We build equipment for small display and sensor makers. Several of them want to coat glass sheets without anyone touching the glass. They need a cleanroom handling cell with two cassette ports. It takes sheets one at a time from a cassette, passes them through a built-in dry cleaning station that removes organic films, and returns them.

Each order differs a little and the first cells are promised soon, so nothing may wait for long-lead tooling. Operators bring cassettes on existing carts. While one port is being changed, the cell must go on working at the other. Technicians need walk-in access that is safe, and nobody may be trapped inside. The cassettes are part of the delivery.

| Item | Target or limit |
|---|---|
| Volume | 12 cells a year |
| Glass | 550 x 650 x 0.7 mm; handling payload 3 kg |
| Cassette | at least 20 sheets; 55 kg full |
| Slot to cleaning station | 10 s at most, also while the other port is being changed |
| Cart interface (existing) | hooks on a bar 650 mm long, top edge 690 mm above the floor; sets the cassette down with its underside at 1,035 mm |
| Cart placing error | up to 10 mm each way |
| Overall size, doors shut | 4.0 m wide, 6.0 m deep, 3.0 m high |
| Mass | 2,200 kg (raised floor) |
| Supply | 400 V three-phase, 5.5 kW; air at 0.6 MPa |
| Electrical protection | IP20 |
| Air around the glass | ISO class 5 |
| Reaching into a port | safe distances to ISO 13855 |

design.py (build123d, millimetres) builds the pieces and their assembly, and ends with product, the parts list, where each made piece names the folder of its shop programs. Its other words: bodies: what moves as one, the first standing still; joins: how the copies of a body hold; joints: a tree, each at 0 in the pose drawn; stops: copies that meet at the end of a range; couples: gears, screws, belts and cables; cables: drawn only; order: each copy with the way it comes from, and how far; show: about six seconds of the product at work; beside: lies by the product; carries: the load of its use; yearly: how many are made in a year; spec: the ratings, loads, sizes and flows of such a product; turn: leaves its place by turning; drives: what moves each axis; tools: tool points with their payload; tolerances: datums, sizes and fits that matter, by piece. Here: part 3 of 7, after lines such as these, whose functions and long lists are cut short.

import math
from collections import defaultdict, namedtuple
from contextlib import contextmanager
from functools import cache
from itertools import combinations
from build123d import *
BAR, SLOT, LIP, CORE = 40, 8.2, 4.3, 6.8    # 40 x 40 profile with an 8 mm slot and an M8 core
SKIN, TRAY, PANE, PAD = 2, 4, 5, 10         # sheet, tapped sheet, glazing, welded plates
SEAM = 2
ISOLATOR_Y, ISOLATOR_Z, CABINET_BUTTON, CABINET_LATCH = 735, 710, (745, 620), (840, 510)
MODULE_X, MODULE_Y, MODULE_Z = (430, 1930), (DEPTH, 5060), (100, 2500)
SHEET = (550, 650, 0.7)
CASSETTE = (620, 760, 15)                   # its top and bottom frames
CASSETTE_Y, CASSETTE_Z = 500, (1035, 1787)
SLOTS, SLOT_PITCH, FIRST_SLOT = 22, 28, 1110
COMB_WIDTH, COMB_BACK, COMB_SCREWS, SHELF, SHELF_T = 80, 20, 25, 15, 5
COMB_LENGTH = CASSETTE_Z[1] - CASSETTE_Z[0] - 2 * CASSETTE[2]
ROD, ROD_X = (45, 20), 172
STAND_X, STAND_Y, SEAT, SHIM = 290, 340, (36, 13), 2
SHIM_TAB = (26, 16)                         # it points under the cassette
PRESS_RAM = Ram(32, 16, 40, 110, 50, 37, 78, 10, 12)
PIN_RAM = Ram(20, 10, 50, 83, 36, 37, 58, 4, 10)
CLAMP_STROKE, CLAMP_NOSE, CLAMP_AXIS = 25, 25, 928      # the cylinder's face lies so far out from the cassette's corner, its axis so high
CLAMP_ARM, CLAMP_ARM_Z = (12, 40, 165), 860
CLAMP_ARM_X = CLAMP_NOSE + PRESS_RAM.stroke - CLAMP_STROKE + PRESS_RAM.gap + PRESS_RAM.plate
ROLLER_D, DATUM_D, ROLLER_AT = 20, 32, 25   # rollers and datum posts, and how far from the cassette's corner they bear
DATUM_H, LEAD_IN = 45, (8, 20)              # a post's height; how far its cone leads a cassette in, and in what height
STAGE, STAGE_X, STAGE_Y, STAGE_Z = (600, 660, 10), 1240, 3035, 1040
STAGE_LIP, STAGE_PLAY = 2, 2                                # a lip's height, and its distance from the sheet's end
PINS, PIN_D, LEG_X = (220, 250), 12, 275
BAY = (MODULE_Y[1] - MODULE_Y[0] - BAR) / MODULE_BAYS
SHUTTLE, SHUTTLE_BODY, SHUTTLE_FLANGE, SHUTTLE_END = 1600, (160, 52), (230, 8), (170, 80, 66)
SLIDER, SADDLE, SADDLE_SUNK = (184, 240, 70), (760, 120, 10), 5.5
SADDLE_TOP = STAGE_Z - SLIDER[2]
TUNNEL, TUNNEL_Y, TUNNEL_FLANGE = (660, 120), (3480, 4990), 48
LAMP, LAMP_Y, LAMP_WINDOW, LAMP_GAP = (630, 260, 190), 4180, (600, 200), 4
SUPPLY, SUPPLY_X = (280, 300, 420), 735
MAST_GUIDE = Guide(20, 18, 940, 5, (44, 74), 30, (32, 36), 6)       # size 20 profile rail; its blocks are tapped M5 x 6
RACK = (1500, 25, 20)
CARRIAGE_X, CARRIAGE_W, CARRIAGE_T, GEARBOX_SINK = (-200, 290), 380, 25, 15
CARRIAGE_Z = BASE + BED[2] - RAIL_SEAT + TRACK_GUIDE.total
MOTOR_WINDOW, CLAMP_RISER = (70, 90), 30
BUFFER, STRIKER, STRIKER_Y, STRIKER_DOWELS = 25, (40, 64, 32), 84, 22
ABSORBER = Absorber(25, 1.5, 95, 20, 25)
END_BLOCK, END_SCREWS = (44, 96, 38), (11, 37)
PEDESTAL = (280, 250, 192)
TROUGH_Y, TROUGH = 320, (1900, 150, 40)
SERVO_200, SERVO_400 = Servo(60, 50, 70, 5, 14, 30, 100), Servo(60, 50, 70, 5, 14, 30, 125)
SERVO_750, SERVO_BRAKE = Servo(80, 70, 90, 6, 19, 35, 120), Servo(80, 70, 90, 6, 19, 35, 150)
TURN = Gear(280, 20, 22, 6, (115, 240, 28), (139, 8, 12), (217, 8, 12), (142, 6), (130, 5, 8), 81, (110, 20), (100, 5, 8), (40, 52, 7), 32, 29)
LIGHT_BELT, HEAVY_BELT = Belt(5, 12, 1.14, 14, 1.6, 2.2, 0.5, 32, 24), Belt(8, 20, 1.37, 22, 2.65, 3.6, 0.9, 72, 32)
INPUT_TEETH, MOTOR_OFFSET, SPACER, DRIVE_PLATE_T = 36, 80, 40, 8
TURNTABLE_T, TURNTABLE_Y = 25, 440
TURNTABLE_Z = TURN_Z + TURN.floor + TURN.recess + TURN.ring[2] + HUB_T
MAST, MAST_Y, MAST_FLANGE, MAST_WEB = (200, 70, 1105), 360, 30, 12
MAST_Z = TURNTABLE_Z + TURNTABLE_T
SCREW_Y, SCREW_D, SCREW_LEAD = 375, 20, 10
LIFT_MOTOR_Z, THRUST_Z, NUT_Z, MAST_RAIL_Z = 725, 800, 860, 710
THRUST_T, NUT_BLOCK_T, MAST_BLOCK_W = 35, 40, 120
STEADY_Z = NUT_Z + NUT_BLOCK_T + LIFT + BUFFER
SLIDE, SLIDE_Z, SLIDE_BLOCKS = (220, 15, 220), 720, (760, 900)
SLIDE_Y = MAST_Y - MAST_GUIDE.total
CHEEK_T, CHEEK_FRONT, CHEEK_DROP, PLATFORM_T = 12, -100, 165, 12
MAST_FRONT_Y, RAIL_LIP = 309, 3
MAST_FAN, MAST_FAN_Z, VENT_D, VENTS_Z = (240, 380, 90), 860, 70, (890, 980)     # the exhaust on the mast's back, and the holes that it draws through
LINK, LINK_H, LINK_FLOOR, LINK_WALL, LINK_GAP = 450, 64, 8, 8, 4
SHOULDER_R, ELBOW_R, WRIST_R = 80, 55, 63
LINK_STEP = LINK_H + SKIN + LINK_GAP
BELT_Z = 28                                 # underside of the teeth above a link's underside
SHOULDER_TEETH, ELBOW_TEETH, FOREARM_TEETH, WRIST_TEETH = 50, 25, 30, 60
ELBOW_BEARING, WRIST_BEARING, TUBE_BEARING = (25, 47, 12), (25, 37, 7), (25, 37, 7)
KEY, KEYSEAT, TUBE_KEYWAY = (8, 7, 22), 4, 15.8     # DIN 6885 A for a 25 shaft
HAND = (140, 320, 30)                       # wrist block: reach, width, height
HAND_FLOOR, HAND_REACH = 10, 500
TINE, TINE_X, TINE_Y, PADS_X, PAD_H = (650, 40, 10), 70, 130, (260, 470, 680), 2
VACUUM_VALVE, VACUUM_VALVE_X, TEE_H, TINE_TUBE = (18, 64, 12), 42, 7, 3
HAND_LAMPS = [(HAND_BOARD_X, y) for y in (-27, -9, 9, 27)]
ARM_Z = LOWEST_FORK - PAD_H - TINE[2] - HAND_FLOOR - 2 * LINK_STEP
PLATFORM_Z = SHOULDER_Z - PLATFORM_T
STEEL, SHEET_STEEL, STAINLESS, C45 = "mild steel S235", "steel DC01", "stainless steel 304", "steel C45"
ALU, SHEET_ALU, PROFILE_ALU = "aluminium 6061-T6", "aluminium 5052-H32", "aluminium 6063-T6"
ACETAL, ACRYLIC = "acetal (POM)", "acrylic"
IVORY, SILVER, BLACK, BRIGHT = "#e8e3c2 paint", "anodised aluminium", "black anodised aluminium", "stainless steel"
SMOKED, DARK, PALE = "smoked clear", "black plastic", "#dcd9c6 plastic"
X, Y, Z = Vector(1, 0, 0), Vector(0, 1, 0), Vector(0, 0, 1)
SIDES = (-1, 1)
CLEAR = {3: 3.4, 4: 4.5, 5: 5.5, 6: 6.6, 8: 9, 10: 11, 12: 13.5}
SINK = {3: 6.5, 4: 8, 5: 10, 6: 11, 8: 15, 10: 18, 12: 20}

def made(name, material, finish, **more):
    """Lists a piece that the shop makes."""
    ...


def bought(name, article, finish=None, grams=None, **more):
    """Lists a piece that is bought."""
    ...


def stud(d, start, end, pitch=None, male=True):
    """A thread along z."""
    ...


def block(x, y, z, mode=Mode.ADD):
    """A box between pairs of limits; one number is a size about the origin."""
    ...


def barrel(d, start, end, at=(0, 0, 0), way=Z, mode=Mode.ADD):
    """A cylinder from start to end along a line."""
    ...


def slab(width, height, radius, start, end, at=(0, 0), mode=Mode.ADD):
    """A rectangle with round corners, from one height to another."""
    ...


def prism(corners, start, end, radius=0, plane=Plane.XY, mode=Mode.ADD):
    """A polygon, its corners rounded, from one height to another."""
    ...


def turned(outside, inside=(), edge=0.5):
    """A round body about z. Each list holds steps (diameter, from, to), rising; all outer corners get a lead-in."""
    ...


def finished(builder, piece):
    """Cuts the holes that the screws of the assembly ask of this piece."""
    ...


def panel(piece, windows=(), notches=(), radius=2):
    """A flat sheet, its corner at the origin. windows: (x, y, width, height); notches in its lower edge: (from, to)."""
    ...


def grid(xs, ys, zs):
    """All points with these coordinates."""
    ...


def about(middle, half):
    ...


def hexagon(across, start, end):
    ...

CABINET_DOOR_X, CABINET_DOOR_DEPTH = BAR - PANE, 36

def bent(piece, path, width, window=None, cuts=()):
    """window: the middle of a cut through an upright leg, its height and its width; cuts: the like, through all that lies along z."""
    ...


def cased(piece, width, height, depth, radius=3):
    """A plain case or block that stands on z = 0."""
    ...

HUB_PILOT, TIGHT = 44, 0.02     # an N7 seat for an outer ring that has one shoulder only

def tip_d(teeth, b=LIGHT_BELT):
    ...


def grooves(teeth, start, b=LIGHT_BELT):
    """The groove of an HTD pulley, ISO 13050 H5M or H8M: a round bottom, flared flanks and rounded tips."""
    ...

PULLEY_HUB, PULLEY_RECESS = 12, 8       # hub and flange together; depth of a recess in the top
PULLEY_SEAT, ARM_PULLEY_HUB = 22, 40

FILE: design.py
@made("Striker", ALU, SILVER)
def make_striker():
    return cased("Striker", *STRIKER)


@made("End block", STEEL, "zinc steel")
def make_end_block():
    return cased("End block", *END_BLOCK)


@bought("Shock absorber", "sealed hydraulic shock absorber M25 x 1.5, 25 stroke, 136 J, self-compensating for 115 to 1100 kg, with stop collar and nylon button", "blackened steel", 330,
        material="steel", threads=[stud(ABSORBER.thread, 0, -ABSORBER.body, ABSORBER.pitch)])
def make_shock_absorber():
    """The collar locks it against the end block, and ends the stroke. It is drawn as one body, its rod out"""
    thread, _, body, collar, stroke = ABSORBER
    tip = collar + stroke
    with BuildPart() as part:
        turned([(thread, -body, 0), (30, 0, collar), (8, collar, tip - 8), (20, tip - 8, tip)], edge=1)
        for side in SIDES:
            block((side * 13.5, side * 16), 30, (collar / 2, collar), Mode.SUBTRACT)        # flats for the spanner
    return part.part


@bought("Buffer", "urethane buffer 25 x 25 with M8 stud", "orange rubber", 25, material="rubber", threads=[stud(8, 0, -12)])
def make_buffer():
    with BuildPart() as part:
        turned([(8, -12, 0), (25, 0, BUFFER)], edge=1)
    return part.part


@bought("Limit switch", "optical limit switch M12, 24 V, distance settable from 10 to 80", "brass", 25, threads=[stud(12, 8, -20, 1)])
def make_limit_switch():
    """It stands back behind the squeezed buffer or the stop collar, and is set to trip one braking distance ahead of the stroke's end."""
    with BuildPart() as part:
        turned([(12, -20, 10)])
        hexagon(17, 0, 4)
    return part.part


PEDESTAL_DOOR, HATCH, HATCH_COVER = (84, 40), (130, 148), (66, 188)     # the cover's angle and height


@made("Pedestal", ALU, SILVER)
def make_pedestal():
    """The cables come in by the door; the turn motor and its belt are reached through the hatch."""
    outside, inside, height = PEDESTAL
    with BuildPart() as part:
        turned([(outside, 0, height)], [(inside, 0, height)], 1)
        block(PEDESTAL_DOOR[0], (-outside, 0), (0, PEDESTAL_DOOR[1]), Mode.SUBTRACT)
        with BuildSketch(Plane.YZ), Locations((0, height / 2)):
            RectangleRounded(*HATCH, 8.1)
        extrude(amount=-outside, mode=Mode.SUBTRACT)
        return finished(part, "Pedestal")


@made("Hatch cover", SHEET_ALU, SILVER)
def make_hatch_cover():
    """Rolled to the pedestal; its middle lies toward +x."""
    with BuildPart() as part:
        with BuildSketch(Plane.XZ.rotated((0, 0, -HATCH_COVER[0] / 2))), Locations((PEDESTAL[0] / 2, 0)):
            Rectangle(SKIN, HATCH_COVER[1], align=Align.MIN)
        revolve(axis=Axis.Z, revolution_arc=HATCH_COVER[0])
        return finished(part, "Hatch cover")


STOP_BLOCK, RING_BUFFER = (28, 60, 54), (60, 56)
STOP_POST, STOP_POST_SCREWS = (120, 35, TURNTABLE_Z - CARRIAGE_Z - CARRIAGE_T - RING_BUFFER[1] - 4), 90


@made("Stop post", ALU, SILVER)
def make_stop_post():
    """Its two M12 screws hold 5.2 kN m; the buffer brings 3.9."""
    with BuildPart() as part:
        block(*STOP_POST[:2], (0, STOP_POST[2]))
        return finished(part, "Stop post")


@bought("Ring buffer", "urethane ring buffer 60 x 56 on a steel core with M12 stud, 80 J", "orange rubber", 360, material="rubber", threads=[stud(12, 0, -20)])
def make_ring_buffer():
    with BuildPart() as part:
        turned([(12, -20, 0), (RING_BUFFER[0], 0, RING_BUFFER[1])], edge=1)
    return part.part


@made("Stop block", ALU, SILVER)
def make_stop_block():
    return cased("Stop block", *STOP_BLOCK)


@made("Clamp riser", ALU, SILVER)
def make_clamp_riser():
    """Opens the travel loop to a radius of 60."""
    with BuildPart() as part:
        block(16, 140, (0, CLAMP_RISER))
        return finished(part, "Clamp riser")


@made("Loop arm", SHEET_ALU, SILVER)
def make_loop_arm():
    return panel("Loop arm", radius=10)


TROUGH_PATH = [(-TROUGH[1] / 2, TROUGH[2]), (-TROUGH[1] / 2, 1), (TROUGH[1] / 2, 1), (TROUGH[1] / 2, TROUGH[2])]
GUARD_PATH = [(0, 60), (0, 1), (34, 1)]
RACK_COVER_PATH = [(-79, 1), (-57, 1), (-57, 30), (-23, 30)]


@bought("Cable clamp", "strain relief clamp for flat cable, 112 x 10, foam lined", DARK, 30)
def make_cable_clamp():
    with BuildPart() as part:
        block(16, 140, (0, 16))
        block(16, 112, (0, 10), Mode.SUBTRACT)
        return finished(part, "Cable clamp")


@bought("Loop clamp", "strain relief clamp for flat cable, 48 x 8, on edge, foam lined", DARK, 20)
def make_loop_clamp():
    with BuildPart() as part:
        block(56, 20, (0, 3))
        block(20, 20, (3, 56))
        block(20, 8, (4, 52), Mode.SUBTRACT)
        return finished(part, "Loop clamp")


BULKHEAD, SOCKET = (90, 40, 52), (16, 10)
SOCKETS = [(20 * (1.5 - k), z) for z in (37, 15) for k in range(4)]


@bought("Bulkhead", "bulkhead with seven keyed through plugs, an earth terminal and a vacuum coupling", "#3d4650 plastic", 380)
def make_bulkhead():
    """The harness parts here, so that the column, a belt or a gear comes off without it."""
    width, depth, height = BULKHEAD
    with BuildPart() as part:
        slab(width + 26, depth, 4, 0, 3)
        slab(width, depth, 4, 3, height)
        for x, z in SOCKETS:
            barrel(SOCKET[0], *about(0, depth / 2 + SOCKET[1]), (x, 0, z), Y)
        return finished(part, "Bulkhead")


@made("Cable trough", STAINLESS, BRIGHT)
def make_cable_trough():
    return bent("Cable trough", TROUGH_PATH, TROUGH[0])


@made("Track guard", STAINLESS, BRIGHT)
def make_track_guard():
    return bent("Track guard", GUARD_PATH, TROUGH[0])


@made("Rack cover", STAINLESS, BRIGHT)
def make_rack_cover():
    """Reaches over the teeth as far as the pinion's hub, and keeps their grease out of the downflow."""
    return bent("Rack cover", RACK_COVER_PATH, RACK[0])


# ---------------------------------------------------------------- pieces: column and lift
@made("Turntable", ALU, SILVER)
def make_turntable():
    with BuildPart() as part:
        with BuildSketch() as outline:
            Circle(TURN.d / 2)
            Rectangle(TURN.d, TURNTABLE_Y, align=(Align.CENTER, Align.MIN))
            fillet(outline.vertices().group_by(Axis.Y)[-1], 10)
            Circle(HUB_PILOT / 2, mode=Mode.SUBTRACT)
        extrude(amount=TURNTABLE_T)
        return finished(part, "Turntable")


@made("Mast", ALU, SILVER)
def make_mast():
    """A channel, milled from plate; y = 0 is the face that takes the rails, which lie against a lip on each side. It is also the exhaust's duct."""
    width, depth, height = MAST
    with BuildPart() as part:
        block(width, (-RAIL_LIP, depth), (0, height))
        block(width - MAST_FLANGE + MAST_GUIDE.width, (-RAIL_LIP, 0), (0, height), Mode.SUBTRACT)
        block(width - 2 * MAST_FLANGE, (0, depth - MAST_WEB), (0, height), Mode.SUBTRACT)
        for z in VENTS_Z:
            barrel(VENT_D, depth - MAST_WEB, depth, (0, 0, z - MAST_Z), Y, Mode.SUBTRACT)
        return finished(part, "Mast")


MAST_BACK = MAST_Y + MAST[1]


def screw_block(piece, front, back, bores):
    """A block round the ball screw's axis; bores: steps (diameter, from, to)."""
    with BuildPart() as part:
        slab(MAST_BLOCK_W, back - front, 4, 0, bores[-1][2], (0, (front + back) / 2 - SCREW_Y))
        for d, start, end in bores:
            barrel(d, start, end, mode=Mode.SUBTRACT)
        return finished(part, piece)


MOTOR_MOUNT_T, STEADY_T, RETAINER_T, NUT_D = 15, 20, 5, 36
STEADY_SEAT_D, STEADY_SEAT_DEPTH = 32, 10       # H7 for a 6002, and 1 deeper than its outer ring, which floats as the screw grows


@made("Motor mount", ALU, SILVER)
def make_motor_mount():
    return screw_block("Motor mount", SLIDE_Y + 2, MAST_BACK - MAST_WEB, [(SERVO_BRAKE.pilot, 0, MOTOR_MOUNT_T)])


@made("Thrust block", ALU, SILVER)
def make_thrust_block():
    return screw_block("Thrust block", SLIDE_Y + 12, MAST_BACK - MAST_WEB, [(35, 0, 22), (29, 22, THRUST_T)])


@made("Steady block", ALU, SILVER)
def make_steady_block():
    return screw_block("Steady block", SLIDE_Y + 12, MAST_BACK - MAST_WEB, [(STEADY_SEAT_D, 0, STEADY_SEAT_DEPTH), (26, STEADY_SEAT_DEPTH, STEADY_T)])


@made("Nut block", ALU, SILVER)
def make_nut_block():
    return screw_block("Nut block", SLIDE_Y, SCREW_Y + 32, [(NUT_D, 0, NUT_BLOCK_T)])


@made("Thrust retainer", STAINLESS, BRIGHT)
def make_thrust_retainer():
    with BuildPart() as part:
        slab(56, 56, 6, 0, RETAINER_T)
        barrel(29, 0, RETAINER_T, mode=Mode.SUBTRACT)
        return finished(part, "Thrust retainer")


BALL_SCREW = "ground ball screw 20 x 10, 870 long, with flanged nut"


@bought("Ball screw", BALL_SCREW, "steel", 1950, threads=[stud(15, -10, 0, 1)])
def make_ball_screw():
    """z = 0 is the underside of its thrust bearings."""
    top = STEADY_Z - THRUST_Z
    with BuildPart() as part:
        turned([(11.98, -35, -10), (15, -10, 22), (SCREW_D, 22, top), (15, top, top + 11)])
    return part.part


@bought("Ball nut", BALL_SCREW, "steel", 380)
def make_ball_nut():
    with BuildPart() as part:
        turned([(NUT_D - 0.04, -50, 0), (58, 0, 10)], [(SCREW_D + 0.1, -50, 10)])
        return finished(part, "Ball nut")


def lock_nut(d, outside, height):
    """A slotted bearing nut; its raised face, at z = 0, bears on the inner ring only."""
    with BuildPart() as part:
        turned([(d + 3.5, 0, 1), (outside, 1, height)], [(d, 0, height)], 0)
        with PolarLocations(outside / 2, 4):
            block(4, 4, (0, height), Mode.SUBTRACT)
    return part.part


@bought("Screw lock nut", "self-locking slotted bearing nut M15 x 1, 25 x 7", "steel", 12, threads=[stud(15, 0, 7, 1, False)])
def make_screw_lock_nut():
    return lock_nut(15, 25, 7)


@bought("Post lock nut", "self-locking slotted bearing nut M25 x 1.5, 38 x 7", "steel", 28, threads=[stud(25, 0, 7, 1.5, False)])
def make_post_lock_nut():
    return lock_nut(25, 38, 7)


@bought("Coupling", "disc coupling 40 x 45 with clamp hubs, bores 19 and 12", SILVER, 130)
def make_coupling():
    with BuildPart() as part:
        turned([(40, 0, 18), (34, 18, 27), (40, 27, 45)], [(SERVO_BRAKE.shaft, 0, 21), (12, 21, 45)])
    return part.part


@made("Slide", ALU, SILVER)
def make_slide():
    return cased("Slide", SLIDE[0], SLIDE[2], SLIDE[1])


PLATFORM_X, PLATFORM_Y = (-SLIDE[0] / 2 - CHEEK_T, 158), (-138, 140)
CHEEK_WINDOW, CHEEK_WINDOW_AT = (70, 60, 20), (230, -110)
LOOP_Y, CHEEK_CLAMP_Z, MAST_CLAMP_Z = 300, PLATFORM_Z + 10, 1080      # the lift loop's clamps


@made("Cheek", ALU, SILVER)
def make_cheek():
    """x runs toward the mast, y = 0 lies under the platform."""
    top = SLIDE_Z + SLIDE[2] - PLATFORM_Z
    with BuildPart() as part:
        prism([(CHEEK_FRONT, -CHEEK_DROP), (SLIDE_Y, -CHEEK_DROP), (SLIDE_Y, top), (SLIDE_Y - 50, top), (PLATFORM_Y[1] + 15, 0), (CHEEK_FRONT, 0)], 0, CHEEK_T, 8)
        slab(*CHEEK_WINDOW, 0, CHEEK_T, CHEEK_WINDOW_AT, Mode.SUBTRACT)        # the cables' way in
        return finished(part, "Cheek")


@made("Platform", ALU, SILVER)
def make_platform():
    with BuildPart() as part:
        slab(PLATFORM_X[1] - PLATFORM_X[0], PLATFORM_Y[1] - PLATFORM_Y[0], 6, 0, PLATFORM_T, (sum(PLATFORM_X) / 2, sum(PLATFORM_Y) / 2))
        barrel(50, 0, PLATFORM_T, mode=Mode.SUBTRACT)
        return finished(part, "Platform")


COVER_X, MAST_CAP_T, MAST_WINDOW, MAST_WINDOW_Z = 128, 6, (66, 80), 47
MAST_FRONT_W, MAST_EARTH_Z = SLIDE[0] - 3, MAST_Z + 35
MAST_COVER_PATH = [(-COVER_X, MAST_FRONT_Y + 3), (-COVER_X, MAST_BACK + 1), (COVER_X, MAST_BACK + 1), (COVER_X, MAST_FRONT_Y + 3)]
MAST_FRONT_PATH = [(MAST_FRONT_Y - 30, 1), (MAST_FRONT_Y, 1), (MAST_FRONT_Y, MAST[2] + MAST_CAP_T + 1), (MAST_FRONT_Y + 38, MAST[2] + MAST_CAP_T + 1)]
PAN_PATH = [(CHEEK_FRONT - 1, -2), (CHEEK_FRONT - 1, -CHEEK_DROP - 1), (MAST_FRONT_Y - 4, -CHEEK_DROP - 1)]
HOOD_PATH = [(PLATFORM_Y[1] - 22, PLATFORM_T + 1), (MAST_FRONT_Y - 6, PLATFORM_T + 1), (MAST_FRONT_Y - 6, 1 - CHEEK_DROP)]


@made("Mast cover", SHEET_ALU, IVORY)
def make_mast_cover():
    return bent("Mast cover", MAST_COVER_PATH, MAST[2] - 1)


@bought("Mast fan", "exhaust fan filter unit 240 x 380 x 90, radial fan, ULPA filter 220 x 320, 100 m3/h at 170 Pa, 24 V 25 W", PALE, 2800)
def make_mast_fan():
    """Draws air in through the two slots, 0.041 m2, at 0.68 m/s, faster than the slide moves, so that nothing from screw and rails gets out.
    The filter passes it at 0.39 m/s for 125 Pa, duct and holes take 25 more: 4.2 W of air power. It blows out below the glass."""
    width, height, depth = MAST_FAN
    with BuildPart() as part:
        slab(width, height, 6, 0, depth)
        slab(VENT_D + 20, VENT_D + 20 + VENTS_Z[1] - VENTS_Z[0], 30, 0, 15, (0, sum(VENTS_Z) / 2 - MAST_FAN_Z), Mode.SUBTRACT)
        with GridLocations(0, 20, 1, 16):
            block(width - 20, 16, (depth - 3, depth), Mode.SUBTRACT)
        return finished(part, "Mast fan")


@made("Mast front", SHEET_ALU, IVORY)
def make_mast_front():
    """It passes between the cheeks, and leaves a narrow slot on each side. The window is the cables' way."""
    return bent("Mast front", MAST_FRONT_PATH, MAST_FRONT_W, ((MAST_FRONT_Y, MAST_FRONT_W / 2, MAST_WINDOW_Z), *MAST_WINDOW))


@made("Mast cap", ALU, SILVER)
def make_mast_cap():
    return panel("Mast cap", radius=4)


@made("Bracket hood", SHEET_ALU, IVORY)
def make_bracket_hood():
    """Closes the room of the shoulder's motor and belt, above and behind."""
    return bent("Bracket hood", HOOD_PATH, SLIDE[0] - 2)


@made("Bracket pan", SHEET_ALU, IVORY)
def make_bracket_pan():
    return bent("Bracket pan", PAN_PATH, SLIDE[0] + 2 * CHEEK_T)


# ---------------------------------------------------------------- pieces: arm and hand
TUBE_CLAMP, CLAMP_JAW, CLAMP_BACK, CLAMP_SLIT = (76, 28), 20, 40, 5     # width and height of the slit clamp; its reach to each side
TUBE_FOOT = PLATFORM_Z - SPACER - DRIVE_PLATE_T - TUBE_CLAMP[1]
SHOULDER_TUBE, TUBE_BORE, FLAT = ARM_Z + BELT_Z + HEAVY_BELT.face - PULLEY_RECESS - TUBE_FOOT, 13, 0.5
KEYS_Z = (TUBE_CLAMP[1] / 2, SHOULDER_TUBE - KEY[2] / 2 - 2)


@made("Shoulder tube", C45, "blackened steel")
def make_shoulder_tube():
    """Holds the big pulley still against four fifths of the drive's torque: 13 N m in a stroke, 60 at the peak.
    At 19 kN m a radian it lets the sheet's far edge swing 1.1 in a stroke. Both keyseats lie toward +x."""
    with BuildPart() as part:
        turned([(TUBE_BEARING[0], 0, SHOULDER_TUBE)], [(TUBE_BORE, 0, SHOULDER_TUBE)], 0)
        with BuildSketch(Plane.YZ.offset(TUBE_BEARING[0] / 2 - KEYSEAT)), Locations([(0, z) for z in KEYS_Z]):
            SlotOverall(KEY[2], KEY[0], rotation=90)
        extrude(amount=KEYSEAT, mode=Mode.SUBTRACT)
    return part.part


@bought("Key", "parallel key DIN 6885 A 8 x 7 x 22", "steel", 9, material="steel")
def make_key():
    with BuildPart() as part:
        with BuildSketch():
            SlotOverall(KEY[2], KEY[0])
        extrude(amount=KEY[1])
    return part.part


@made("Tube clamp", ALU, SILVER)
def make_tube_clamp(slit=True):
    """Its thin jaw lies toward -y. The key takes the torque, and the M6 screw across the slit takes out its play."""
    with BuildPart() as part:
        slab(TUBE_CLAMP[0], CLAMP_BACK + CLAMP_JAW, 3, 0, TUBE_CLAMP[1], (0, (CLAMP_BACK - CLAMP_JAW) / 2))
        barrel(TUBE_BEARING[0], 0, TUBE_CLAMP[1], mode=Mode.SUBTRACT)
        if slit:
            block((-TUBE_CLAMP[0], 0), CLAMP_SLIT, (0, TUBE_CLAMP[1]), Mode.SUBTRACT)
            block((0, TUBE_KEYWAY), KEY[0], (0, TUBE_CLAMP[1]), Mode.SUBTRACT)
        return finished(part, "Tube clamp")


STOP_PIN, STOP_PIN_R, STOP_PIN_ANGLE = (20, 55), 150, 11    # sleeve and pin meet just past each end of the swing
STOP_SLEEVE = (36, 30)


@made("Stop pin", C45, "blackened steel")
def make_stop_pin():
    with BuildPart() as part:
        barrel(STOP_PIN[0], 0, STOP_PIN[1])
        return finished(part, "Stop pin")


@bought("Stop sleeve", "urethane buffer sleeve 36 x 20 x 30", "orange rubber", 25, material="rubber")
def make_stop_sleeve():
    with BuildPart() as part:
        turned([(STOP_SLEEVE[0], 0, STOP_SLEEVE[1])], [(STOP_PIN[0] + 0.1, 0, STOP_SLEEVE[1])])
    return part.part


def link_outline(near, far, z):
    """Two round ends a link's length apart, and their tangents."""
    lean = (near - far) / LINK
    side = lambda x, r, way: (x + r * lean, way * r * math.sqrt(1 - lean * lean))
    with BuildSketch(Plane.XY.offset(z)) as outline:
        with BuildLine():
            Line(side(0, near, -1), side(LINK, far, -1))
            ThreePointArc(side(LINK, far, -1), (LINK + far, 0), side(LINK, far, 1))
            Line(side(LINK, far, 1), side(0, near, 1))
            ThreePointArc(side(0, near, 1), (-near, 0), side(0, near, -1))
        make_face()
    return outline.sketch


POST_PILOT, ELBOW_PILOT, ARM_HUB_D = 30, 56, 84
LID_HOLE = ARM_HUB_D + 4


def link(piece, near, far, pilot):
    with BuildPart() as part:
        extrude(link_outline(near, far, 0), LINK_H, dir=Z)
        extrude(link_outline(near - LINK_WALL, far - LINK_WALL, LINK_FLOOR), LINK_H, dir=Z, mode=Mode.SUBTRACT)
        barrel(pilot, 0, LINK_FLOOR, mode=Mode.SUBTRACT)
        barrel(POST_PILOT, LINK_FLOOR - 4, LINK_FLOOR, (LINK, 0, 0), mode=Mode.SUBTRACT)
        return finished(part, piece)


def lid(piece, near, far):
    """No screw lies under the next link's round end; unscrewed, the lid swings aside round the hub and bares the idler."""
    with BuildPart() as part:
        extrude(link_outline(near, far, 0), SKIN, dir=Z)
        barrel(LID_HOLE, 0, SKIN, (LINK, 0, 0), mode=Mode.SUBTRACT)
        return finished(part, piece)


@made("Upper arm", ALU, SILVER)
def make_upper_arm():
    return link("Upper arm", SHOULDER_R, ELBOW_R, HUB_PILOT)


@made("Forearm", ALU, SILVER)
def make_forearm():
    return link("Forearm", ELBOW_R, WRIST_R, ELBOW_PILOT)


@made("Upper arm lid", SHEET_ALU, SILVER)
def make_upper_arm_lid():
    return lid("Upper arm lid", SHOULDER_R, ELBOW_R)


@made("Forearm lid", SHEET_ALU, SILVER)
def make_forearm_lid():
    return lid("Forearm lid", ELBOW_R, WRIST_R)


@bought("Hub seal", "snap-in lip seal for an 84 mm hub, 2 mm wall", "black rubber", 6, material="rubber FKM")
def make_hub_seal():
    """Snaps into a lid, whose face is z = 0; its lip is drawn 0.2 into the hub."""
    with BuildPart() as part:
        turned([(LID_HOLE + 1.4, -SKIN - 2, -SKIN), (LID_HOLE, -SKIN, 0), (LID_HOLE + 5, 0, 2)], [(ARM_HUB_D + 1.6, -SKIN - 2, 1), (ARM_HUB_D - 0.4, 1, 2)], 0)
    return part.part


@bought("Hole plug", "rubber plug for a 6 mm hole", "black rubber", 0.3, material="rubber EPDM")
def make_hole_plug():
    with BuildPart() as part:
        turned([(6.1, -6, 0), (9, 0, 1)], edge=0)
    return part.part


POST_SEAT, POST_BORE, POST_FLANGE = BELT_Z - LINK_FLOOR, 16, 6
HUB_TOP = LINK_STEP - BELT_Z                # from a hub's underside to the link that it carries
ELBOW_NUT, WRIST_NUT = POST_SEAT + HUB_TOP + LINK_FLOOR, POST_SEAT + HUB_TOP
POST_THREAD = (25, 1.5, 8)                  # diameter, pitch, length
SEAT_LENGTH, SEAT_FLAT = 18, 10             # the pulley's seat on the elbow post, and its flats' distance from the axis


def post(piece, nut_z, pulley_seat):
    """A hollow axle on a link's floor; the cables come in through its side. A pulley's seat has flats toward +x and +y."""
    end = nut_z + POST_THREAD[2]
    top = end + pulley_seat
    with BuildPart() as part:
        turned([(POST_PILOT - 0.04, -3, 0), (72, 0, POST_FLANGE), (40, POST_FLANGE, POST_SEAT - 1), (28.5, POST_SEAT - 1, POST_SEAT), (POST_THREAD[0], POST_SEAT, end),
                *([(PULLEY_SEAT - 0.03, end, top)] if pulley_seat else [])], [(POST_BORE, -3, top)])
        if pulley_seat:
            block((SEAT_FLAT, PULLEY_SEAT), PULLEY_SEAT, (end + 1, top), Mode.SUBTRACT)
            block(PULLEY_SEAT, (SEAT_FLAT, PULLEY_SEAT), (end + 1, top), Mode.SUBTRACT)
        return finished(part, piece)


@made("Elbow post", C45, "steel", threads=[stud(POST_THREAD[0], ELBOW_NUT - 1, ELBOW_NUT + POST_THREAD[2], POST_THREAD[1])])
def make_elbow_post():
    return post("Elbow post", ELBOW_NUT, SEAT_LENGTH)


@made("Wrist post", C45, "steel", threads=[stud(POST_THREAD[0], WRIST_NUT - 1, WRIST_NUT + POST_THREAD[2], POST_THREAD[1])])
def make_wrist_post():
    return post("Wrist post", WRIST_NUT, 0)


@made("Elbow hub", ALU, SILVER)
def make_elbow_hub():
    (_, seat, width), top = ELBOW_BEARING, HUB_TOP + LINK_FLOOR
    with BuildPart() as part:
        turned([(tip_d(ELBOW_TEETH, HEAVY_BELT), 0, HEAVY_BELT.face), (ARM_HUB_D, HEAVY_BELT.face, HUB_TOP), (ELBOW_PILOT - 0.04, HUB_TOP, top)],
               [(seat - TIGHT, 0, width), (seat - 5, width, top - width), (seat - TIGHT, top - width, top)])
        grooves(ELBOW_TEETH, 0, HEAVY_BELT)
        return finished(part, "Elbow hub")


@made("Wrist hub", ALU, SILVER)
def make_wrist_hub():
    _, seat, width = WRIST_BEARING
    with BuildPart() as part:
        turned([(tip_d(WRIST_TEETH), 0, LIGHT_BELT.face), (ARM_HUB_D, LIGHT_BELT.face, HUB_TOP), (HUB_PILOT - 0.04, HUB_TOP, HUB_TOP + 3)],
               [(seat - TIGHT, 0, width), (seat - 4, width, HUB_TOP - width), (seat - TIGHT, HUB_TOP - width, HUB_TOP), (40, HUB_TOP, HUB_TOP + 3)])
        grooves(WRIST_TEETH, 0)
        return finished(part, "Wrist hub")


HAND_WALL = 8


def hand_outline(inset):
    half = [(-48 + inset, 48 - inset), (28 + 0.8 * inset, 48 - inset), (52 + 0.8 * inset, HAND[1] / 2 + 2 - inset), (HAND[0] - inset, HAND[1] / 2 + 2 - inset)]
    return [(x, -y) for x, y in half] + half[::-1]


@made("Wrist block", ALU, SILVER)
def make_wrist_block():
    with BuildPart() as part:
        prism(hand_outline(0), 0, HAND[2], 10)
        prism(hand_outline(HAND_WALL), HAND_FLOOR, HAND[2], 6, mode=Mode.SUBTRACT)
        for side in SIDES:
            block((HAND[0] - 20, HAND[0]), about(side * TINE_Y, TINE[1] / 2 + 0.2), (HAND_FLOOR, HAND[2]), Mode.SUBTRACT)
        barrel(HUB_PILOT, 0, HAND_FLOOR, mode=Mode.SUBTRACT)
        return finished(part, "Wrist block")


@made("Wrist lid", SHEET_ALU, SILVER)
def make_wrist_lid():
    with BuildPart() as part:
        prism(hand_outline(0), 0, SKIN, 10)
        with Locations(HAND_LAMPS):                                         # sight holes over the board's lamps
            barrel(6, 0, SKIN, mode=Mode.SUBTRACT)
        return finished(part, "Wrist lid")


TINE_WALL, TINE_ROOT, TINE_PLUG = 2, 40, 14
TINE_INSERT = (TINE[1] - 2 * TINE_WALL - 0.4, TINE[2] - 2 * TINE_WALL - 0.1)     # with a gap for the glue, and for the scatter of the section's width


@made("Tine", PROFILE_ALU, BLACK)
def make_tine():
    """A thin tube in its hollow feeds the pads."""
    length, width, height = TINE
    with BuildPart() as part:
        block((0, length), width, (0, height))
        block((0, length), width - 2 * TINE_WALL, (TINE_WALL, height - TINE_WALL), Mode.SUBTRACT)
        return finished(part, "Tine")


@made("Tine root", ALU, "aluminium")
def make_tine_root():
    return cased("Tine root", TINE_ROOT, *TINE_INSERT, 1)


@made("Tine plug", ALU, "aluminium")
def make_tine_plug():
    return cased("Tine plug", TINE_PLUG, *TINE_INSERT, 1)


PAD_HOLE, PAD_BLOCK, PAD_WELL = 8, 24, (8.5, 4.8)


@made("Pad block", ALU, "aluminium")
def make_pad_block():
    """Glued into the tine under a pad, whose barb seals in its well; the tubes are glued into both ends of its cross hole."""
    width, height = TINE_INSERT
    with BuildPart() as part:
        slab(PAD_BLOCK, width, 1, 0, height)
        barrel(PAD_WELL[0], height - PAD_WELL[1], height, mode=Mode.SUBTRACT)
        return finished(part, "Pad block")


@bought("Vacuum pad", "ring-lipped flat vacuum pad 22, pushed into an 8 mm hole", "black rubber", 2, material="rubber")
def make_vacuum_pad():
    """Its neck is squeezed by a tenth of its wall, and seals the hole."""
    with BuildPart() as part:
        turned([(PAD_HOLE + 1.4, -TINE_WALL - 1.5, -TINE_WALL), (PAD_HOLE + 0.6, -TINE_WALL, 0), (22, 0, PAD_H)], [(3, -TINE_WALL - 1.5, 1.2), (18, 1.2, PAD_H)], 0)
    return part.part


@bought("Barb elbow", "barbed elbow for 4 mm tube, M3 with a sealing washer", "brass", 1.2, threads=[stud(3, 0, -3.5)])
def make_barb_elbow():
    with BuildPart() as part:
        turned([(3, -3.5, 0), (5, 0, 6)], edge=0)
        barrel(2.8, 0, 8, (0, 0, 3.5), X)
        barrel(1.5, -3.5, 3.5, mode=Mode.SUBTRACT)
        barrel(1.5, -0.5, 8, (0, 0, 3.5), X, Mode.SUBTRACT)
    return part.part


@bought("Vacuum tee", "push-in branch tee M5 for 4 mm tube", PALE, 5, threads=[stud(5, 0, -4)])
def make_vacuum_tee():
    with BuildPart() as part:
        turned([(5, -4, 0), (10, 0, 12)])
        barrel(9, -12, 12, (0, 0, TEE_H), Y)
        barrel(2, -4, TEE_H, mode=Mode.SUBTRACT)
        barrel(2.5, -12, 12, (0, 0, TEE_H), Y, Mode.SUBTRACT)
    return part.part


@bought("Vacuum valve", "miniature 3/2 vacuum valve, normally open, with filtered vent and vacuum switch, 4 mm push-in and M5, 24 V 1 W", PALE, 30)
def make_vacuum_valve():
    """Only 8 ml lie behind it, so the fork grips or lets go in 0.15 s. Its switch is set to -50 kPa:
    a sealed sheet gives -70, one open pad no more than -15, since the long supply tube passes only 7 l/min."""
    return cased("Vacuum valve", *VACUUM_VALVE, 2)


HAND_SENSOR, MAPPER = (11, 56), (40, 9, 8)


@bought("Hand sensor", "side-view reflective glass edge sensor M8, 1 to 10 mm, 24 V", "steel", 18, threads=[stud(8, 0, -12, 1)])
def make_hand_sensor():
    """Its lens, toward +y, looks up at the sheet from 3 below it, 12 inside its edge."""
    d, length = HAND_SENSOR
    with BuildPart() as part:
        turned([(8, -12, 0), (d, 0, length)])
        block(d, (4, d), (length - 18, length), Mode.SUBTRACT)
        barrel(5, 3.5, 4, (0, 0, length - 9), Y, Mode.SUBTRACT)
    return part.part


@bought("Mapping sensor", "flat reflective sensor for glass edges, 15 to 45 mm, 24 V", DARK, 6)
def make_mapping_sensor():
    """On a tine's tip, it looks ahead and finds each sheet's edge as the lift runs past a cassette."""
    with BuildPart() as part:
        slab(*MAPPER[:2], 1, 0, MAPPER[2])
        slab(12, 5, 1, MAPPER[2] - 0.5, MAPPER[2], mode=Mode.SUBTRACT)
        return finished(part, "Mapping sensor")


@bought("Substrate", "glass sheet 550 x 650 x 0.7", "clear", 630, material="glass", prop=True)
def make_substrate():
    with BuildPart() as part:
        block(SHEET[1], SHEET[0], (0, SHEET[2]))
    return part.part


# ---------------------------------------------------------------- pieces: cassettes, clamps, hand-over stage
@made("Cassette frame", ALU, BLACK)
def make_cassette_frame():
    """The wide rim at the front carries the two combs that stop the sheets."""
    width, depth, thickness = CASSETTE
    rim, front_rim, rib = 50, 85, 40
    across, along = width / 2 - rim - rib / 2, (depth - rim - front_rim - rib) / 2
    with BuildPart() as part:
        with BuildSketch():
            RectangleRounded(width, depth, 5)
            with Locations((0, (front_rim - rim) / 2)), GridLocations(across + rib, along + rib, 2, 2):
                RectangleRounded(across, along, 25, mode=Mode.SUBTRACT)
        extrude(amount=thickness)
        return finished(part, "Cassette frame")


SHELF_TOPS = [FIRST_SLOT - CASSETTE_Z[0] - CASSETTE[2] + k * SLOT_PITCH for k in range(SLOTS)]


@made("Side comb", ACETAL, "#b9b69f plastic")
def make_side_comb():
    """x runs up the cassette, z toward its middle. Between two of these every sheet sags by 8, so the room for the fork stays the slots' pitch."""
    with BuildPart() as part:
        block((0, COMB_LENGTH), COMB_WIDTH, (0, COMB_BACK))
        with Locations([(top, 0) for top in SHELF_TOPS]):
            block((-SHELF_T, 0), COMB_WIDTH, (COMB_BACK, COMB_BACK + SHELF))
        return finished(part, "Side comb")


@made("Stop rod", ALU, SILVER)
def make_stop_rod():
    with BuildPart() as part:
        block((0, CASSETTE_Z[1] - CASSETTE_Z[0]), ROD[0], (0, ROD[1]))
        return finished(part, "Stop rod")


@made("Cassette seat", ACETAL, "white plastic")
def make_cassette_seat():
    return cased("Cassette seat", SEAT[0], SEAT[0], SEAT[1], 5)


@bought("Seat switch", "flat inductive switch for all metals, 4 mm, 24 V", DARK, 15)
def make_seat_switch():
    return cased("Seat switch", 40, 12, SEAT[1], 2)

@made("Seat shim", STAINLESS, BRIGHT)
def make_seat_shim():
    """Drawn at its middle size: the thickness is picked to level the four seats on the welded stands"""
    half, (reach, width) = SEAT[0] / 2, SHIM_TAB
    flank = [(-half, half), (half, half), (half, width / 2), (half + reach, width / 2)]
    with BuildPart() as part:
        prism([(x, -y) for x, y in flank] + flank[::-1], 0, SHIM, 4)
        return finished(part, "Seat shim")


DATUM_SUNK = 19


@made("Datum post", ACETAL, "white plastic")
def make_datum_post():
    with BuildPart() as part:
        turned([(DATUM_D, 0, DATUM_H)], [(CLEAR[6], 0, DATUM_H - DATUM_SUNK), (SINK[6], DATUM_H - DATUM_SUNK, DATUM_H)])
        with BuildSketch(Plane.XZ):
            Polygon((DATUM_D / 2, DATUM_H - LEAD_IN[1]), (DATUM_D / 2, DATUM_H), (DATUM_D / 2 - LEAD_IN[0], DATUM_H), align=None)
        revolve(axis=Axis.Z, mode=Mode.SUBTRACT)
    return part.part


def air_ports(c):
    """In a cylinder's top, at the rod's end and at the back."""
    return grid((-6, -c.stroke - 27), 0, c.height)


def cylinder_body(piece, c):
    """It lies on z = 0, behind x = 0; its rods come out toward +x."""
    axis, duct, back = (0, 0, c.height / 2), (c.height + c.bore) / 2 - 2, -c.stroke - c.spare
    with BuildPart() as part:
        block((back, 0), c.width, (0, c.height))
        chamfer(part.edges().filter_by(Axis.X), 2)
        barrel(c.bore, -c.stroke - 22, -10, axis, X, Mode.SUBTRACT)
        barrel(c.rod + 0.1, -10, 0, axis, X, Mode.SUBTRACT)
        for y in about(0, c.pitch / 2):
            barrel(c.rod + 0.1, back, 0, (0, y, c.height / 2), X, Mode.SUBTRACT)
            block((back, 0), about(y, 2), (c.height - 4, c.height), Mode.SUBTRACT)      # groove for a reed switch
        for port, inward in zip(air_ports(c), (-X, X)):
            barrel(3, duct - 1.5, c.height, (port.X, 0, 0), mode=Mode.SUBTRACT)
            barrel(2, 0, 6, (port.X, 0, duct), inward, Mode.SUBTRACT)
        return finished(part, piece)


def cylinder_rod(piece, c, left=0):
    """Drawn out, with so much of its stroke left."""
    axis, neck = (0, 0, c.height / 2), c.stroke - left + c.gap
    with BuildPart() as part:
        block((neck, neck + c.plate), c.width - 2, (3, c.height - 3))
        barrel(c.bore - 0.1, -22 - left, -10 - left, axis, X)
        barrel(c.rod, -10 - left, neck, axis, X)
        for y in about(0, c.pitch / 2):
            barrel(c.rod, 2 - c.spare - left, neck, (0, y, c.height / 2), X)
        return finished(part, piece)


# The clamp's jaw pulls far off its cylinder's axis, so those guide rods run in ball bushings
PRESS_CYLINDER = f"guided air cylinder {PRESS_RAM.bore} x {PRESS_RAM.stroke}, 0.3 MPa, with ball bushings and a reed switch"
PIN_CYLINDER = f"guided air cylinder {PIN_RAM.bore} x {PIN_RAM.stroke}, 0.5 MPa, with a reed switch"


@bought("Press cylinder", PRESS_CYLINDER, SILVER, 950)
def make_press_cylinder():
    return cylinder_body("Press cylinder", PRESS_RAM)


@bought("Press rod", PRESS_CYLINDER, "steel", 850)
def make_press_rod():
    return cylinder_rod("Press rod", PRESS_RAM, CLAMP_STROKE)


@bought("Pin cylinder", PIN_CYLINDER, SILVER, 580)
def make_pin_cylinder():
    return cylinder_body("Pin cylinder", PIN_RAM)


@bought("Pin rod", PIN_CYLINDER, "steel", 300)
def make_pin_rod():
    return cylinder_rod("Pin rod", PIN_RAM)


@made("Clamp arm", ALU, SILVER)
def make_clamp_arm():
    """Stands on the cylinder's end plate, and holds the jaw at the height of the cassette's frame."""
    with BuildPart() as part:
        block(*CLAMP_ARM[:2], (0, CLAMP_ARM[2]))
        return finished(part, "Clamp arm")


JAW, JAW_NOTCH, JAW_WAIST = (93, 72, 8), 2, (20, 36)        # the point of its notch and both ends of its taper lie so far from the cassette's corner


@made("Clamp jaw", ALU, SILVER)
def make_clamp_jaw():
    """A fork round the cassette's corner, which is the origin; only its two rollers stand out of the notch."""
    length, width, height = JAW
    back, neck = CLAMP_ARM_X + CLAMP_ARM[0], CLAMP_ARM[1] / 2
    front = back - length
    half = [(back, neck), (JAW_WAIST[1], neck), (JAW_WAIST[0], width / 2), (front, width / 2), (front, JAW_NOTCH - front)]
    with BuildPart() as part:
        prism([*half, (JAW_NOTCH, 0), *((x, -y) for x, y in half[::-1])], 0, height, 6)
        return finished(part, "Clamp jaw")


@made("Clamp roller", ACETAL, "white plastic")
def make_clamp_roller():
    with BuildPart() as part:
        turned([(ROLLER_D, 0.1, 16.8)], [(6.1, 0.1, 11.9), (11, 11.9, 16.8)])
    return part.part


@bought("Shoulder screw", "shoulder screw ISO 7379, 6 x 12, M5", "steel", 6, threads=[stud(5, 0, -7.5)])
def make_shoulder_screw():
    with BuildPart() as part:
        turned([(5, -7.5, 0), (6, 0, 12), (10, 12, 16.5)], edge=0)
    return part.part


@made("Stage plate", ALU, SILVER)
def make_stage_plate():
    """The sheet lies between two lips, which hold it when the shuttle brakes."""
    width, length, bed = STAGE
    with BuildPart() as part:
        slab(width, length, 20, 0, bed + STAGE_LIP, (width / 2, length / 2))
        block((0, width), about(length / 2, SHEET[1] / 2 + STAGE_PLAY), (bed, bed + STAGE_LIP), Mode.SUBTRACT)
        for x in (0, width):
            block(about(x, (width - SHEET[0]) / 2), (0, length), (bed, bed + STAGE_LIP), Mode.SUBTRACT)
        return finished(part, "Stage plate")


PIN_PLATE_T, PIN_LENGTH, PIN_TIP = 8, 220, 8        # the tips sink 3 under the stage, so that it can leave, and rise 37 over it
PIN_NOSE = SADDLE_TOP - SADDLE[2] - PIN_RAM.stroke - PIN_RAM.spare
PIN_FOOT = PIN_NOSE - PIN_RAM.stroke - PIN_RAM.gap - PIN_RAM.plate


@made("Pin plate", ALU, SILVER)
def make_pin_plate():
    x, y = (v + 18 for v in PINS)
    half = [(x, -y), (x, y), (x - 36, y), (x - 36, 45)]
    with BuildPart() as part:
        prism([(x - 36, -45), (x - 36, -y), *half, (36 - x, 45), (36 - x, y), (-x, y), (-x, -y), (36 - x, -y), (36 - x, -45)], 0, PIN_PLATE_T, 10)
        return finished(part, "Pin plate")


@made("Lift pin", ALU, SILVER)
def make_lift_pin():
    with BuildPart() as part:
        barrel(PIN_D, 0, PIN_LENGTH)
        return finished(part, "Lift pin")


@bought("Pin tip", "PEEK rest button 12, M5 stud", "#b59a6c plastic", 2, threads=[stud(5, 0, -8)])
def make_pin_tip():
    with BuildPart() as part:
        turned([(5, -8, 0), (PIN_D, 0, PIN_TIP)], edge=0)
        fillet(part.edges().sort_by(Axis.Z)[-1], 4)
    return part.part


# ---------------------------------------------------------------- pieces: inside the rear module
FLOOR_PAN_PATH, FLOOR_PAN_W = [(1, BAR - SEAM), (1, 1), (BAY - BAR - 1, 1), (BAY - BAR - 1, BAR - SEAM)], MODULE_X[1] - MODULE_X[0] - 2 * (BAR + SEAM)
TUNNEL_SIDE = [(TUNNEL[0] / 2, TUNNEL[1] - 1), (TUNNEL[0] / 2, 1), (TUNNEL[0] / 2 + TUNNEL_FLANGE, 1)]
TUNNEL_PATH = [(-x, z) for x, z in TUNNEL_SIDE[::-1]] + TUNNEL_SIDE
TUNNEL_CUTS = [((0, LAMP_Y - TUNNEL_Y[0], TUNNEL[1] - 1), *LAMP_WINDOW)]


@made("Floor pan", SHEET_ALU, SILVER)
def make_floor_pan():
    return bent("Floor pan", FLOOR_PAN_PATH, FLOOR_PAN_W)


@made("Saddle", ALU, SILVER)
def make_saddle():
    """Lies on two legs, under the shuttle and the tunnel."""
    return panel("Saddle", radius=10)


@made("Tunnel", SHEET_ALU, SILVER)
def make_tunnel():
    """Screens the lamp's light, and keeps its ozone where the lamp's fan draws it off."""
    return bent("Tunnel", TUNNEL_PATH, TUNNEL_Y[1] - TUNNEL_Y[0], cuts=TUNNEL_CUTS)


SHUTTLE_AXIS = "cleanroom belt axis 160 x 1600 stroke, 175 a turn, with 5:1 gearbox and AC servo motor 400 W 230 V, 1.27 N m, 3000 rpm, batteryless multi-turn absolute encoder"
SHUTTLE_MOTOR, SHUTTLE_PLUGS = Vector(0, SHUTTLE + (SLIDER[1] + SHUTTLE_END[1]) / 2, SHUTTLE_END[2] / 2), (245, 275)


@bought("Shuttle axis", SHUTTLE_AXIS, SILVER, 21000)
def make_shuttle_axis():
    """Its rails and its belt run inside; the slider's travel starts at y = 0 and ends at the two pulley housings."""
    (width, height), (_, end, top), side = SHUTTLE_BODY, SHUTTLE_END, SERVO_400.side
    ends = (-SLIDER[1] / 2, SHUTTLE + SLIDER[1] / 2)
    with BuildPart() as part:
        block(SHUTTLE_FLANGE[0], (ends[0] - end, ends[1] + end), (0, SHUTTLE_FLANGE[1]))
        block(width, ends, (0, height))
        for way, y in zip(SIDES, ends):
            block((way * (width / 2 - 8), way * width / 2), ends, (30, 42), Mode.SUBTRACT)
            block(SHUTTLE_END[0], (y, y + way * end), (0, top))
        barrel(side - 4, 0, 165, SHUTTLE_MOTOR, X)                                                  # gearbox
        block((165, 165 + SERVO_400.length), about(SHUTTLE_MOTOR.Y, side / 2), about(SHUTTLE_MOTOR.Z, side / 2))
        for x in SHUTTLE_PLUGS:
            block(about(x, 10), about(SHUTTLE_MOTOR.Y, 10), (-10, SHUTTLE_MOTOR.Z))
        return finished(part, "Shuttle axis")


@bought("Shuttle slider", SHUTTLE_AXIS, SILVER, 2200)
def make_shuttle_slider():
    (width, height), play = SHUTTLE_BODY, 0.04
    with BuildPart() as part:
        block(*SLIDER[:2], (30 + play, SLIDER[2]))
        block(width + 1, SLIDER[1], (42 - play, height + 2), Mode.SUBTRACT)
        block(width - 16 + 2 * play, SLIDER[1], (30, 42), Mode.SUBTRACT)
        return finished(part, "Shuttle slider")


@bought("Lamp house", "excimer lamp house 172 nm, 590 wide, 500 W, with fan and ozone filter", BRIGHT, 13000)
def make_lamp_house():
    """z = 0 is the tunnel's top; its window hangs close over the glass."""
    width, length, height = LAMP
    with BuildPart() as part:
        slab(width + 20, length + 70, 6, 0, TRAY)
        slab(width, length, 8, TRAY, height)
        slab(LAMP_WINDOW[0] - 10, LAMP_WINDOW[1] - 10, 5, SLIDER[2] + STAGE[2] + LAMP_GAP - TUNNEL[1], 0)
        barrel(160, height, height + 70, (width / 4, 0, 0))             # fan and filter
        barrel(140, height + 64, height + 70, (width / 4, 0, 0), mode=Mode.SUBTRACT)
        block((-width / 2 - 4, 0), length - 60, (30, height - 70))      # the cover through which the lamps are changed
        return finished(part, "Lamp house")


@bought("Lamp supply", "excimer lamp supply 230 V 600 W, with fan and interlock input", "#2f3338 paint", 8000)
def make_lamp_supply():
    width, length, height = SUPPLY
    with BuildPart() as part:
        slab(width, BAY + BAR - 2 * SEAM, 6, 0, 3)
        slab(width, length, 6, 3, height)
        with GridLocations(0, 24, 1, 10):
            block((-width / 2, 3 - width / 2), 8, (60, height - 120), Mode.SUBTRACT)
        return finished(part, "Lamp supply")


# ---------------------------------------------------------------- pieces: air and electrics
REGULATOR_W, REGULATOR_H, REGULATOR_AXIS, TEE_ARM = 60, 56, 28, 22
GAUGE_D, GAUGE_DEPTH, TICKS, TICK_STEP = 50, 40, 11, 27


def dial(d, face):
    """A dial sunk into a bezel whose face lies at this z, with engraved ticks and a needle; y is up."""
    floor, r = face - 3, d / 2 - 3
    barrel(2 * r, floor, face, mode=Mode.SUBTRACT)
    with BuildSketch(Plane.XY.offset(floor)) as ticks, PolarLocations(r - 3.5, TICKS, -45, TICKS * TICK_STEP):
        Rectangle(4, 1)
    extrude(ticks.sketch, -0.5, mode=Mode.SUBTRACT)
    prism([(-1.5, -5), (1.5, -5), (0.4, r - 7), (-0.4, r - 7)], floor, floor + 1)
    barrel(5, floor, floor + 2)


def air_unit():
    """The plain body of a modular air unit. Its back is z = 0, y is up."""
    with BuildSketch(Plane.YZ) as section, Locations((0, REGULATOR_AXIS)):
        RectangleRounded(REGULATOR_H, 2 * REGULATOR_AXIS, 6)
    extrude(section.sketch, REGULATOR_W / 2, both=True)


def fluted_knob(d, start, end):
    """On an air unit's axis, from one y to another."""
    with BuildSketch(Plane((0, start, REGULATOR_AXIS), x_dir=X, z_dir=Y)) as outline:
        Circle(d / 2)
        with PolarLocations(d / 2 + 1, 10):
            Circle(3, mode=Mode.SUBTRACT)
    extrude(outline.sketch, end - start)


@bought("Filter regulator", "filter regulator G1/4, 5 um, 0.05 to 0.85 MPa, with bowl guard, drain and square gauge, and outlets at the side and the back", PALE, 400)
def make_filter_regulator():
    axis, under, face = (0, 0, REGULATOR_AXIS), -REGULATOR_H / 2, 2 * REGULATOR_AXIS
    with BuildPart() as part:
        barrel(48, -110, under, axis, Y)
        fillet(part.edges().sort_by(Axis.Y)[0], 10)
        for way in (Z, X, -X):          # the guard's sight slots
            with BuildSketch(Plane(Vector(0, -72, REGULATOR_AXIS) + way * 20, x_dir=Y, z_dir=way)):
                SlotOverall(44, 10)
            extrude(amount=5, mode=Mode.SUBTRACT)
        barrel(53, under - 12, under, axis, Y)
        barrel(12, -124, -110, axis, Y)
        air_unit()
        barrel(26, -under, 6 - under, axis, Y)
        fluted_knob(34, 6 - under, 26 - under)
        slab(42, 42, 4, face, face + 10)
        dial(40, face + 10)
        return finished(part, "Filter regulator")


@bought("Air regulator", "pressure regulator G1/4, 0.05 to 0.85 MPa, with gauge, and outlets at the side and the back", PALE, 330)
def make_air_regulator():
    """Bonnet and knob hang down. An outlet that is not used keeps its flush plug."""
    axis, under, face = (0, 0, REGULATOR_AXIS), -REGULATOR_H / 2, 2 * REGULATOR_AXIS
    with BuildPart() as part:
        air_unit()
        for d, start in ((50, under - 12), (42, under - 34), (30, under - 42)):
            barrel(d, start, under, axis, Y)
        fluted_knob(38, under - 72, under - 42)
        barrel(20, face, face + 3)
        barrel(44, face + 3, face + 18)
        dial(44, face + 18)
        return finished(part, "Air regulator")


@bought("Pressure switch", "pressure or vacuum switch with dial, 24 V", PALE, 110)
def make_pressure_switch():
    with BuildPart() as part:
        turned([(GAUGE_D - 6, 0, GAUGE_DEPTH - 12), (GAUGE_D, GAUGE_DEPTH - 12, GAUGE_DEPTH)], edge=1)
        dial(GAUGE_D, GAUGE_DEPTH)
        return finished(part, "Pressure switch")


@bought("Valve manifold", "manifold of three 5/2 air valves on two supplies and a normally open vacuum valve, 24 V 1 W each", PALE, 650)
def make_valve_manifold():
    with BuildPart() as part:
        slab(120, 70, 3, 0, 6)
        block(90, 70, (6, 28))
        with GridLocations(21, 0, 4, 1):
            block(18, 100, (28, 56))
        return finished(part, "Valve manifold")


DUMP_VALVE = (56, 70, 60)


@bought("Dump valve", "safety dump valve G1/4 with soft start, two channels, 24 V 4 W", PALE, 600)
def make_dump_valve():
    width, length, height = DUMP_VALVE
    with BuildPart() as part:
        slab(width, length + 30, 3, 0, 6)
        block(width, length, (6, height - 22))
        block(width - 16, length - 10, (height - 22, height))       # the two solenoids
        return finished(part, "Dump valve")


@bought("Shut-off valve", "lockable venting shut-off valve G1/4", PALE, 200)
def make_shut_off_valve():
    """Its back is z = 0, y is up."""
    with BuildPart() as part:
        slab(80, 40, 4, 0, 3)
        slab(50, 60, 4, 3, 50)
        slab(14, 50, 5, 50, 72)
        barrel(8, -7, 7, (0, 14, 62), X, Mode.SUBTRACT)             # for the padlock
        return finished(part, "Shut-off valve")


@bought("Air tee", "push-in tee for 8 mm tube, on a foot", DARK, 18)
def make_air_tee():
    """Its branch points to +y."""
    with BuildPart() as part:
        barrel(16, 0, REGULATOR_AXIS + 8)
        barrel(14, -TEE_ARM, TEE_ARM, (0, 0, REGULATOR_AXIS), X)
        barrel(14, 0, TEE_ARM, (0, 0, REGULATOR_AXIS), Y)
        return finished(part, "Air tee")


BRANCH = (45, 44, 50)
Elbow = namedtuple("Elbow", "thread pitch entry hexagon height reach")      # its tube lies so high, and goes in so far out
M5_ELBOW, G14_ELBOW = Elbow(5, 0.8, 4, 8, 11, 18), Elbow(13.2, 1.337, 8, 17, 14, 22)       # G1/4, ISO 228


@bought("Branch block", "modular branch spacer for two G1/4 regulators, 45 wide, with face seals, clamps and an 8 mm push-in outlet", SILVER, 120)
def make_branch_block():
    """It fills the room between the upper regulators, and joins their side ports. Its back is z = 0, y is up."""
    width, height, depth = BRANCH
    axis = (0, 0, REGULATOR_AXIS)
    with BuildPart() as part:
        slab(width, height, 2, 0, depth)
        barrel(14, 0, height / 2 + 12, axis, -Y)
        barrel(10, *about(0, width / 2), axis, X, Mode.SUBTRACT)
        barrel(6, 0, height / 2 + 12, axis, -Y, Mode.SUBTRACT)
        return finished(part, "Branch block")


def air_elbow(size, tube_d, needle=0):
    """Its thread points to -z, its tube leaves toward +x. needle: the length of a throttle's screw on top"""
    body, axis = tube_d + 6, (0, 0, size.height)
    top = size.height + body / 2
    with BuildPart() as part:
        barrel(size.thread, -size.entry, 0)
        hexagon(size.hexagon, 0, 5)
        barrel(body, 5, top)
        barrel(body - 1, 0, size.reach, axis, X)
        if needle:
            hexagon(7, top, top + 3)
            turned([(3, top, top + needle - 4), (6, top + needle - 4, top + needle)], edge=0)
        barrel(tube_d - 1.5, -size.entry, size.height + tube_d / 2, mode=Mode.SUBTRACT)
        barrel(tube_d - 2, 0, size.reach, axis, X, Mode.SUBTRACT)
    return part.part


def thread_of(size):
    return [stud(size.thread, 0, -size.entry, size.pitch)]


@bought("Air elbow", "swivel push-in elbow G1/4 for 8 mm tube", DARK, 24, threads=thread_of(G14_ELBOW))
def make_air_elbow():
    return air_elbow(G14_ELBOW, 8)


@bought("Speed controller", "meter-out speed controller M5 for 4 mm tube, swivel elbow, needle with lock nut", PALE, 7, threads=thread_of(M5_ELBOW))
def make_speed_controller():
    """It holds a piston to 50 mm/s: 5 l/min of free air at the lift pins, 9 at a clamp."""
    return air_elbow(M5_ELBOW, 4, 11)


CHECK_VALVE, CHECK_PITCH, CHECK_PORT, CHECK_VALVE_Z = (38, 50, 20), 11, 14, 720


@bought("Check valve", "double pilot check valve with push-in ports for 4 mm tube and a manual release", PALE, 70)
def make_check_valve():
    """Each line opens only while the other has pressure, so a clamp or the lift pins stay where they are when the air is dumped."""
    width, length, height = CHECK_VALVE
    with BuildPart() as part:
        slab(width, length, 2, 0, height)
        for x in about(0, CHECK_PITCH):
            barrel(10, *about(0, length / 2 + CHECK_PORT), (x, 0, height / 2), Y)
            barrel(8, height, height + 8, (x, 0, 0))        # release button
        return finished(part, "Check valve")


DIN_RAIL = 820


@bought("Top-hat rail", "top-hat rail 35 x 7.5, EN 60715", "zinc steel", 270, material="steel")
def make_top_hat_rail():
    half = [(13.5, 0), (13.5, 6.5), (17.5, 6.5), (17.5, 7.5), (12.5, 7.5), (12.5, 1)]
    with BuildPart() as part:
        prism(half + [(-y, z) for y, z in half[::-1]], -DIN_RAIL / 2, DIN_RAIL / 2, plane=Plane.YZ)
        return finished(part, "Top-hat rail")


def rail_unit(width, height, depth, shaft=0):
    """Control gear with a clip for the top-hat rail, EN 60715; z = 0 is the mounting plate."""
    with BuildPart() as part:
        block(width, height, (4, 0.7 * depth))
        block(width, 0.55 * height, (0.7 * depth, depth))
        block(width, 35, (6.5, 7.5), Mode.SUBTRACT)
        block(width, 34, (4, 6.5), Mode.SUBTRACT)
        for side in SIDES:                                                  # the clip's two spring arms
            block(width, (side * 16, side * 17.5), (6.5, 24), Mode.SUBTRACT)
            block(width, (side * 19, side * 20.5), (4, 24), Mode.SUBTRACT)
        with GridLocations(14, 0.78 * height, max(int(width / 15), 1), 2):
            barrel(5, 0.7 * depth - 4, 0.7 * depth, mode=Mode.SUBTRACT)     # terminals
        if shaft:
            barrel(8, depth, shaft)
    return part.part


# Along the rail: width, height, depth, and the place in y of each copy
GEAR_ON_RAIL = {"Terminal block": ((60, 60, 50), [868]), "Pump breaker": ((45, 90, 80), [812]), "Isolator": ((60, 80, 75), [ISOLATOR_Y]), "Drive breaker": ((54, 84, 72), [670]),
                "Service breaker": ((54, 84, 72), [605]), "Contactor": ((45, 80, 90), [545, 495]), "Safety controller": ((68, 100, 115), [432]),
                "Power supply": ((65, 124, 125), [358]), "Fuse module": ((36, 90, 80), [303]), "PLC": ((190, 100, 80), [185])}


@bought("Terminal block", "terminal block with neutral and earth bars, 400 V 32 A", "#7d8790 plastic", 250)
def make_terminal_block():
    return rail_unit(*GEAR_ON_RAIL["Terminal block"][0])


@bought("Pump breaker", "motor protection switch, 3 poles, 400 V, 2.5 to 4 A", "#7d8790 plastic", 300)
def make_pump_breaker():
    return rail_unit(*GEAR_ON_RAIL["Pump breaker"][0])


@bought("Isolator", "main isolator, 3 poles, 400 V 25 A, with door shaft", "#6b6b66 plastic", 470)
def make_isolator():
    return rail_unit(*GEAR_ON_RAIL["Isolator"][0], PLATE_X - CABINET_DOOR_X + 10)


@bought("Drive breaker", "circuit breaker, 3 poles, 400 V 16 A", "white plastic", 360)
def make_drive_breaker():
    return rail_unit(*GEAR_ON_RAIL["Drive breaker"][0])


@bought("Service breaker", "circuit breaker, 3 poles, 400 V 6 A", "white plastic", 360)
def make_service_breaker():
    return rail_unit(*GEAR_ON_RAIL["Service breaker"][0])


@bought("Contactor", "contactor, 3 poles, 400 V 18 A, 24 V coil", "#5b5f63 plastic", 480)
def make_contactor():
    return rail_unit(*GEAR_ON_RAIL["Contactor"][0])


@bought("Safety controller", "safety controller 24 V, sixteen two-channel inputs, delayed outputs", "yellow plastic", 400)
def make_safety_controller():
    return rail_unit(*GEAR_ON_RAIL["Safety controller"][0])


@bought("Power supply", "power supply 230 V to 24 V 20 A", SILVER, 1000)
def make_power_supply():
    return rail_unit(*GEAR_ON_RAIL["Power supply"][0])


@bought("Fuse module", "electronic fuse 24 V, four channels of 6 A", "#7d8790 plastic", 150)
def make_fuse_module():
    return rail_unit(*GEAR_ON_RAIL["Fuse module"][0])


@bought("PLC", "PLC with 96 inputs and outputs, 24 V", "#3d4650 plastic", 800)
def make_plc():
    return rail_unit(*GEAR_ON_RAIL["PLC"][0])
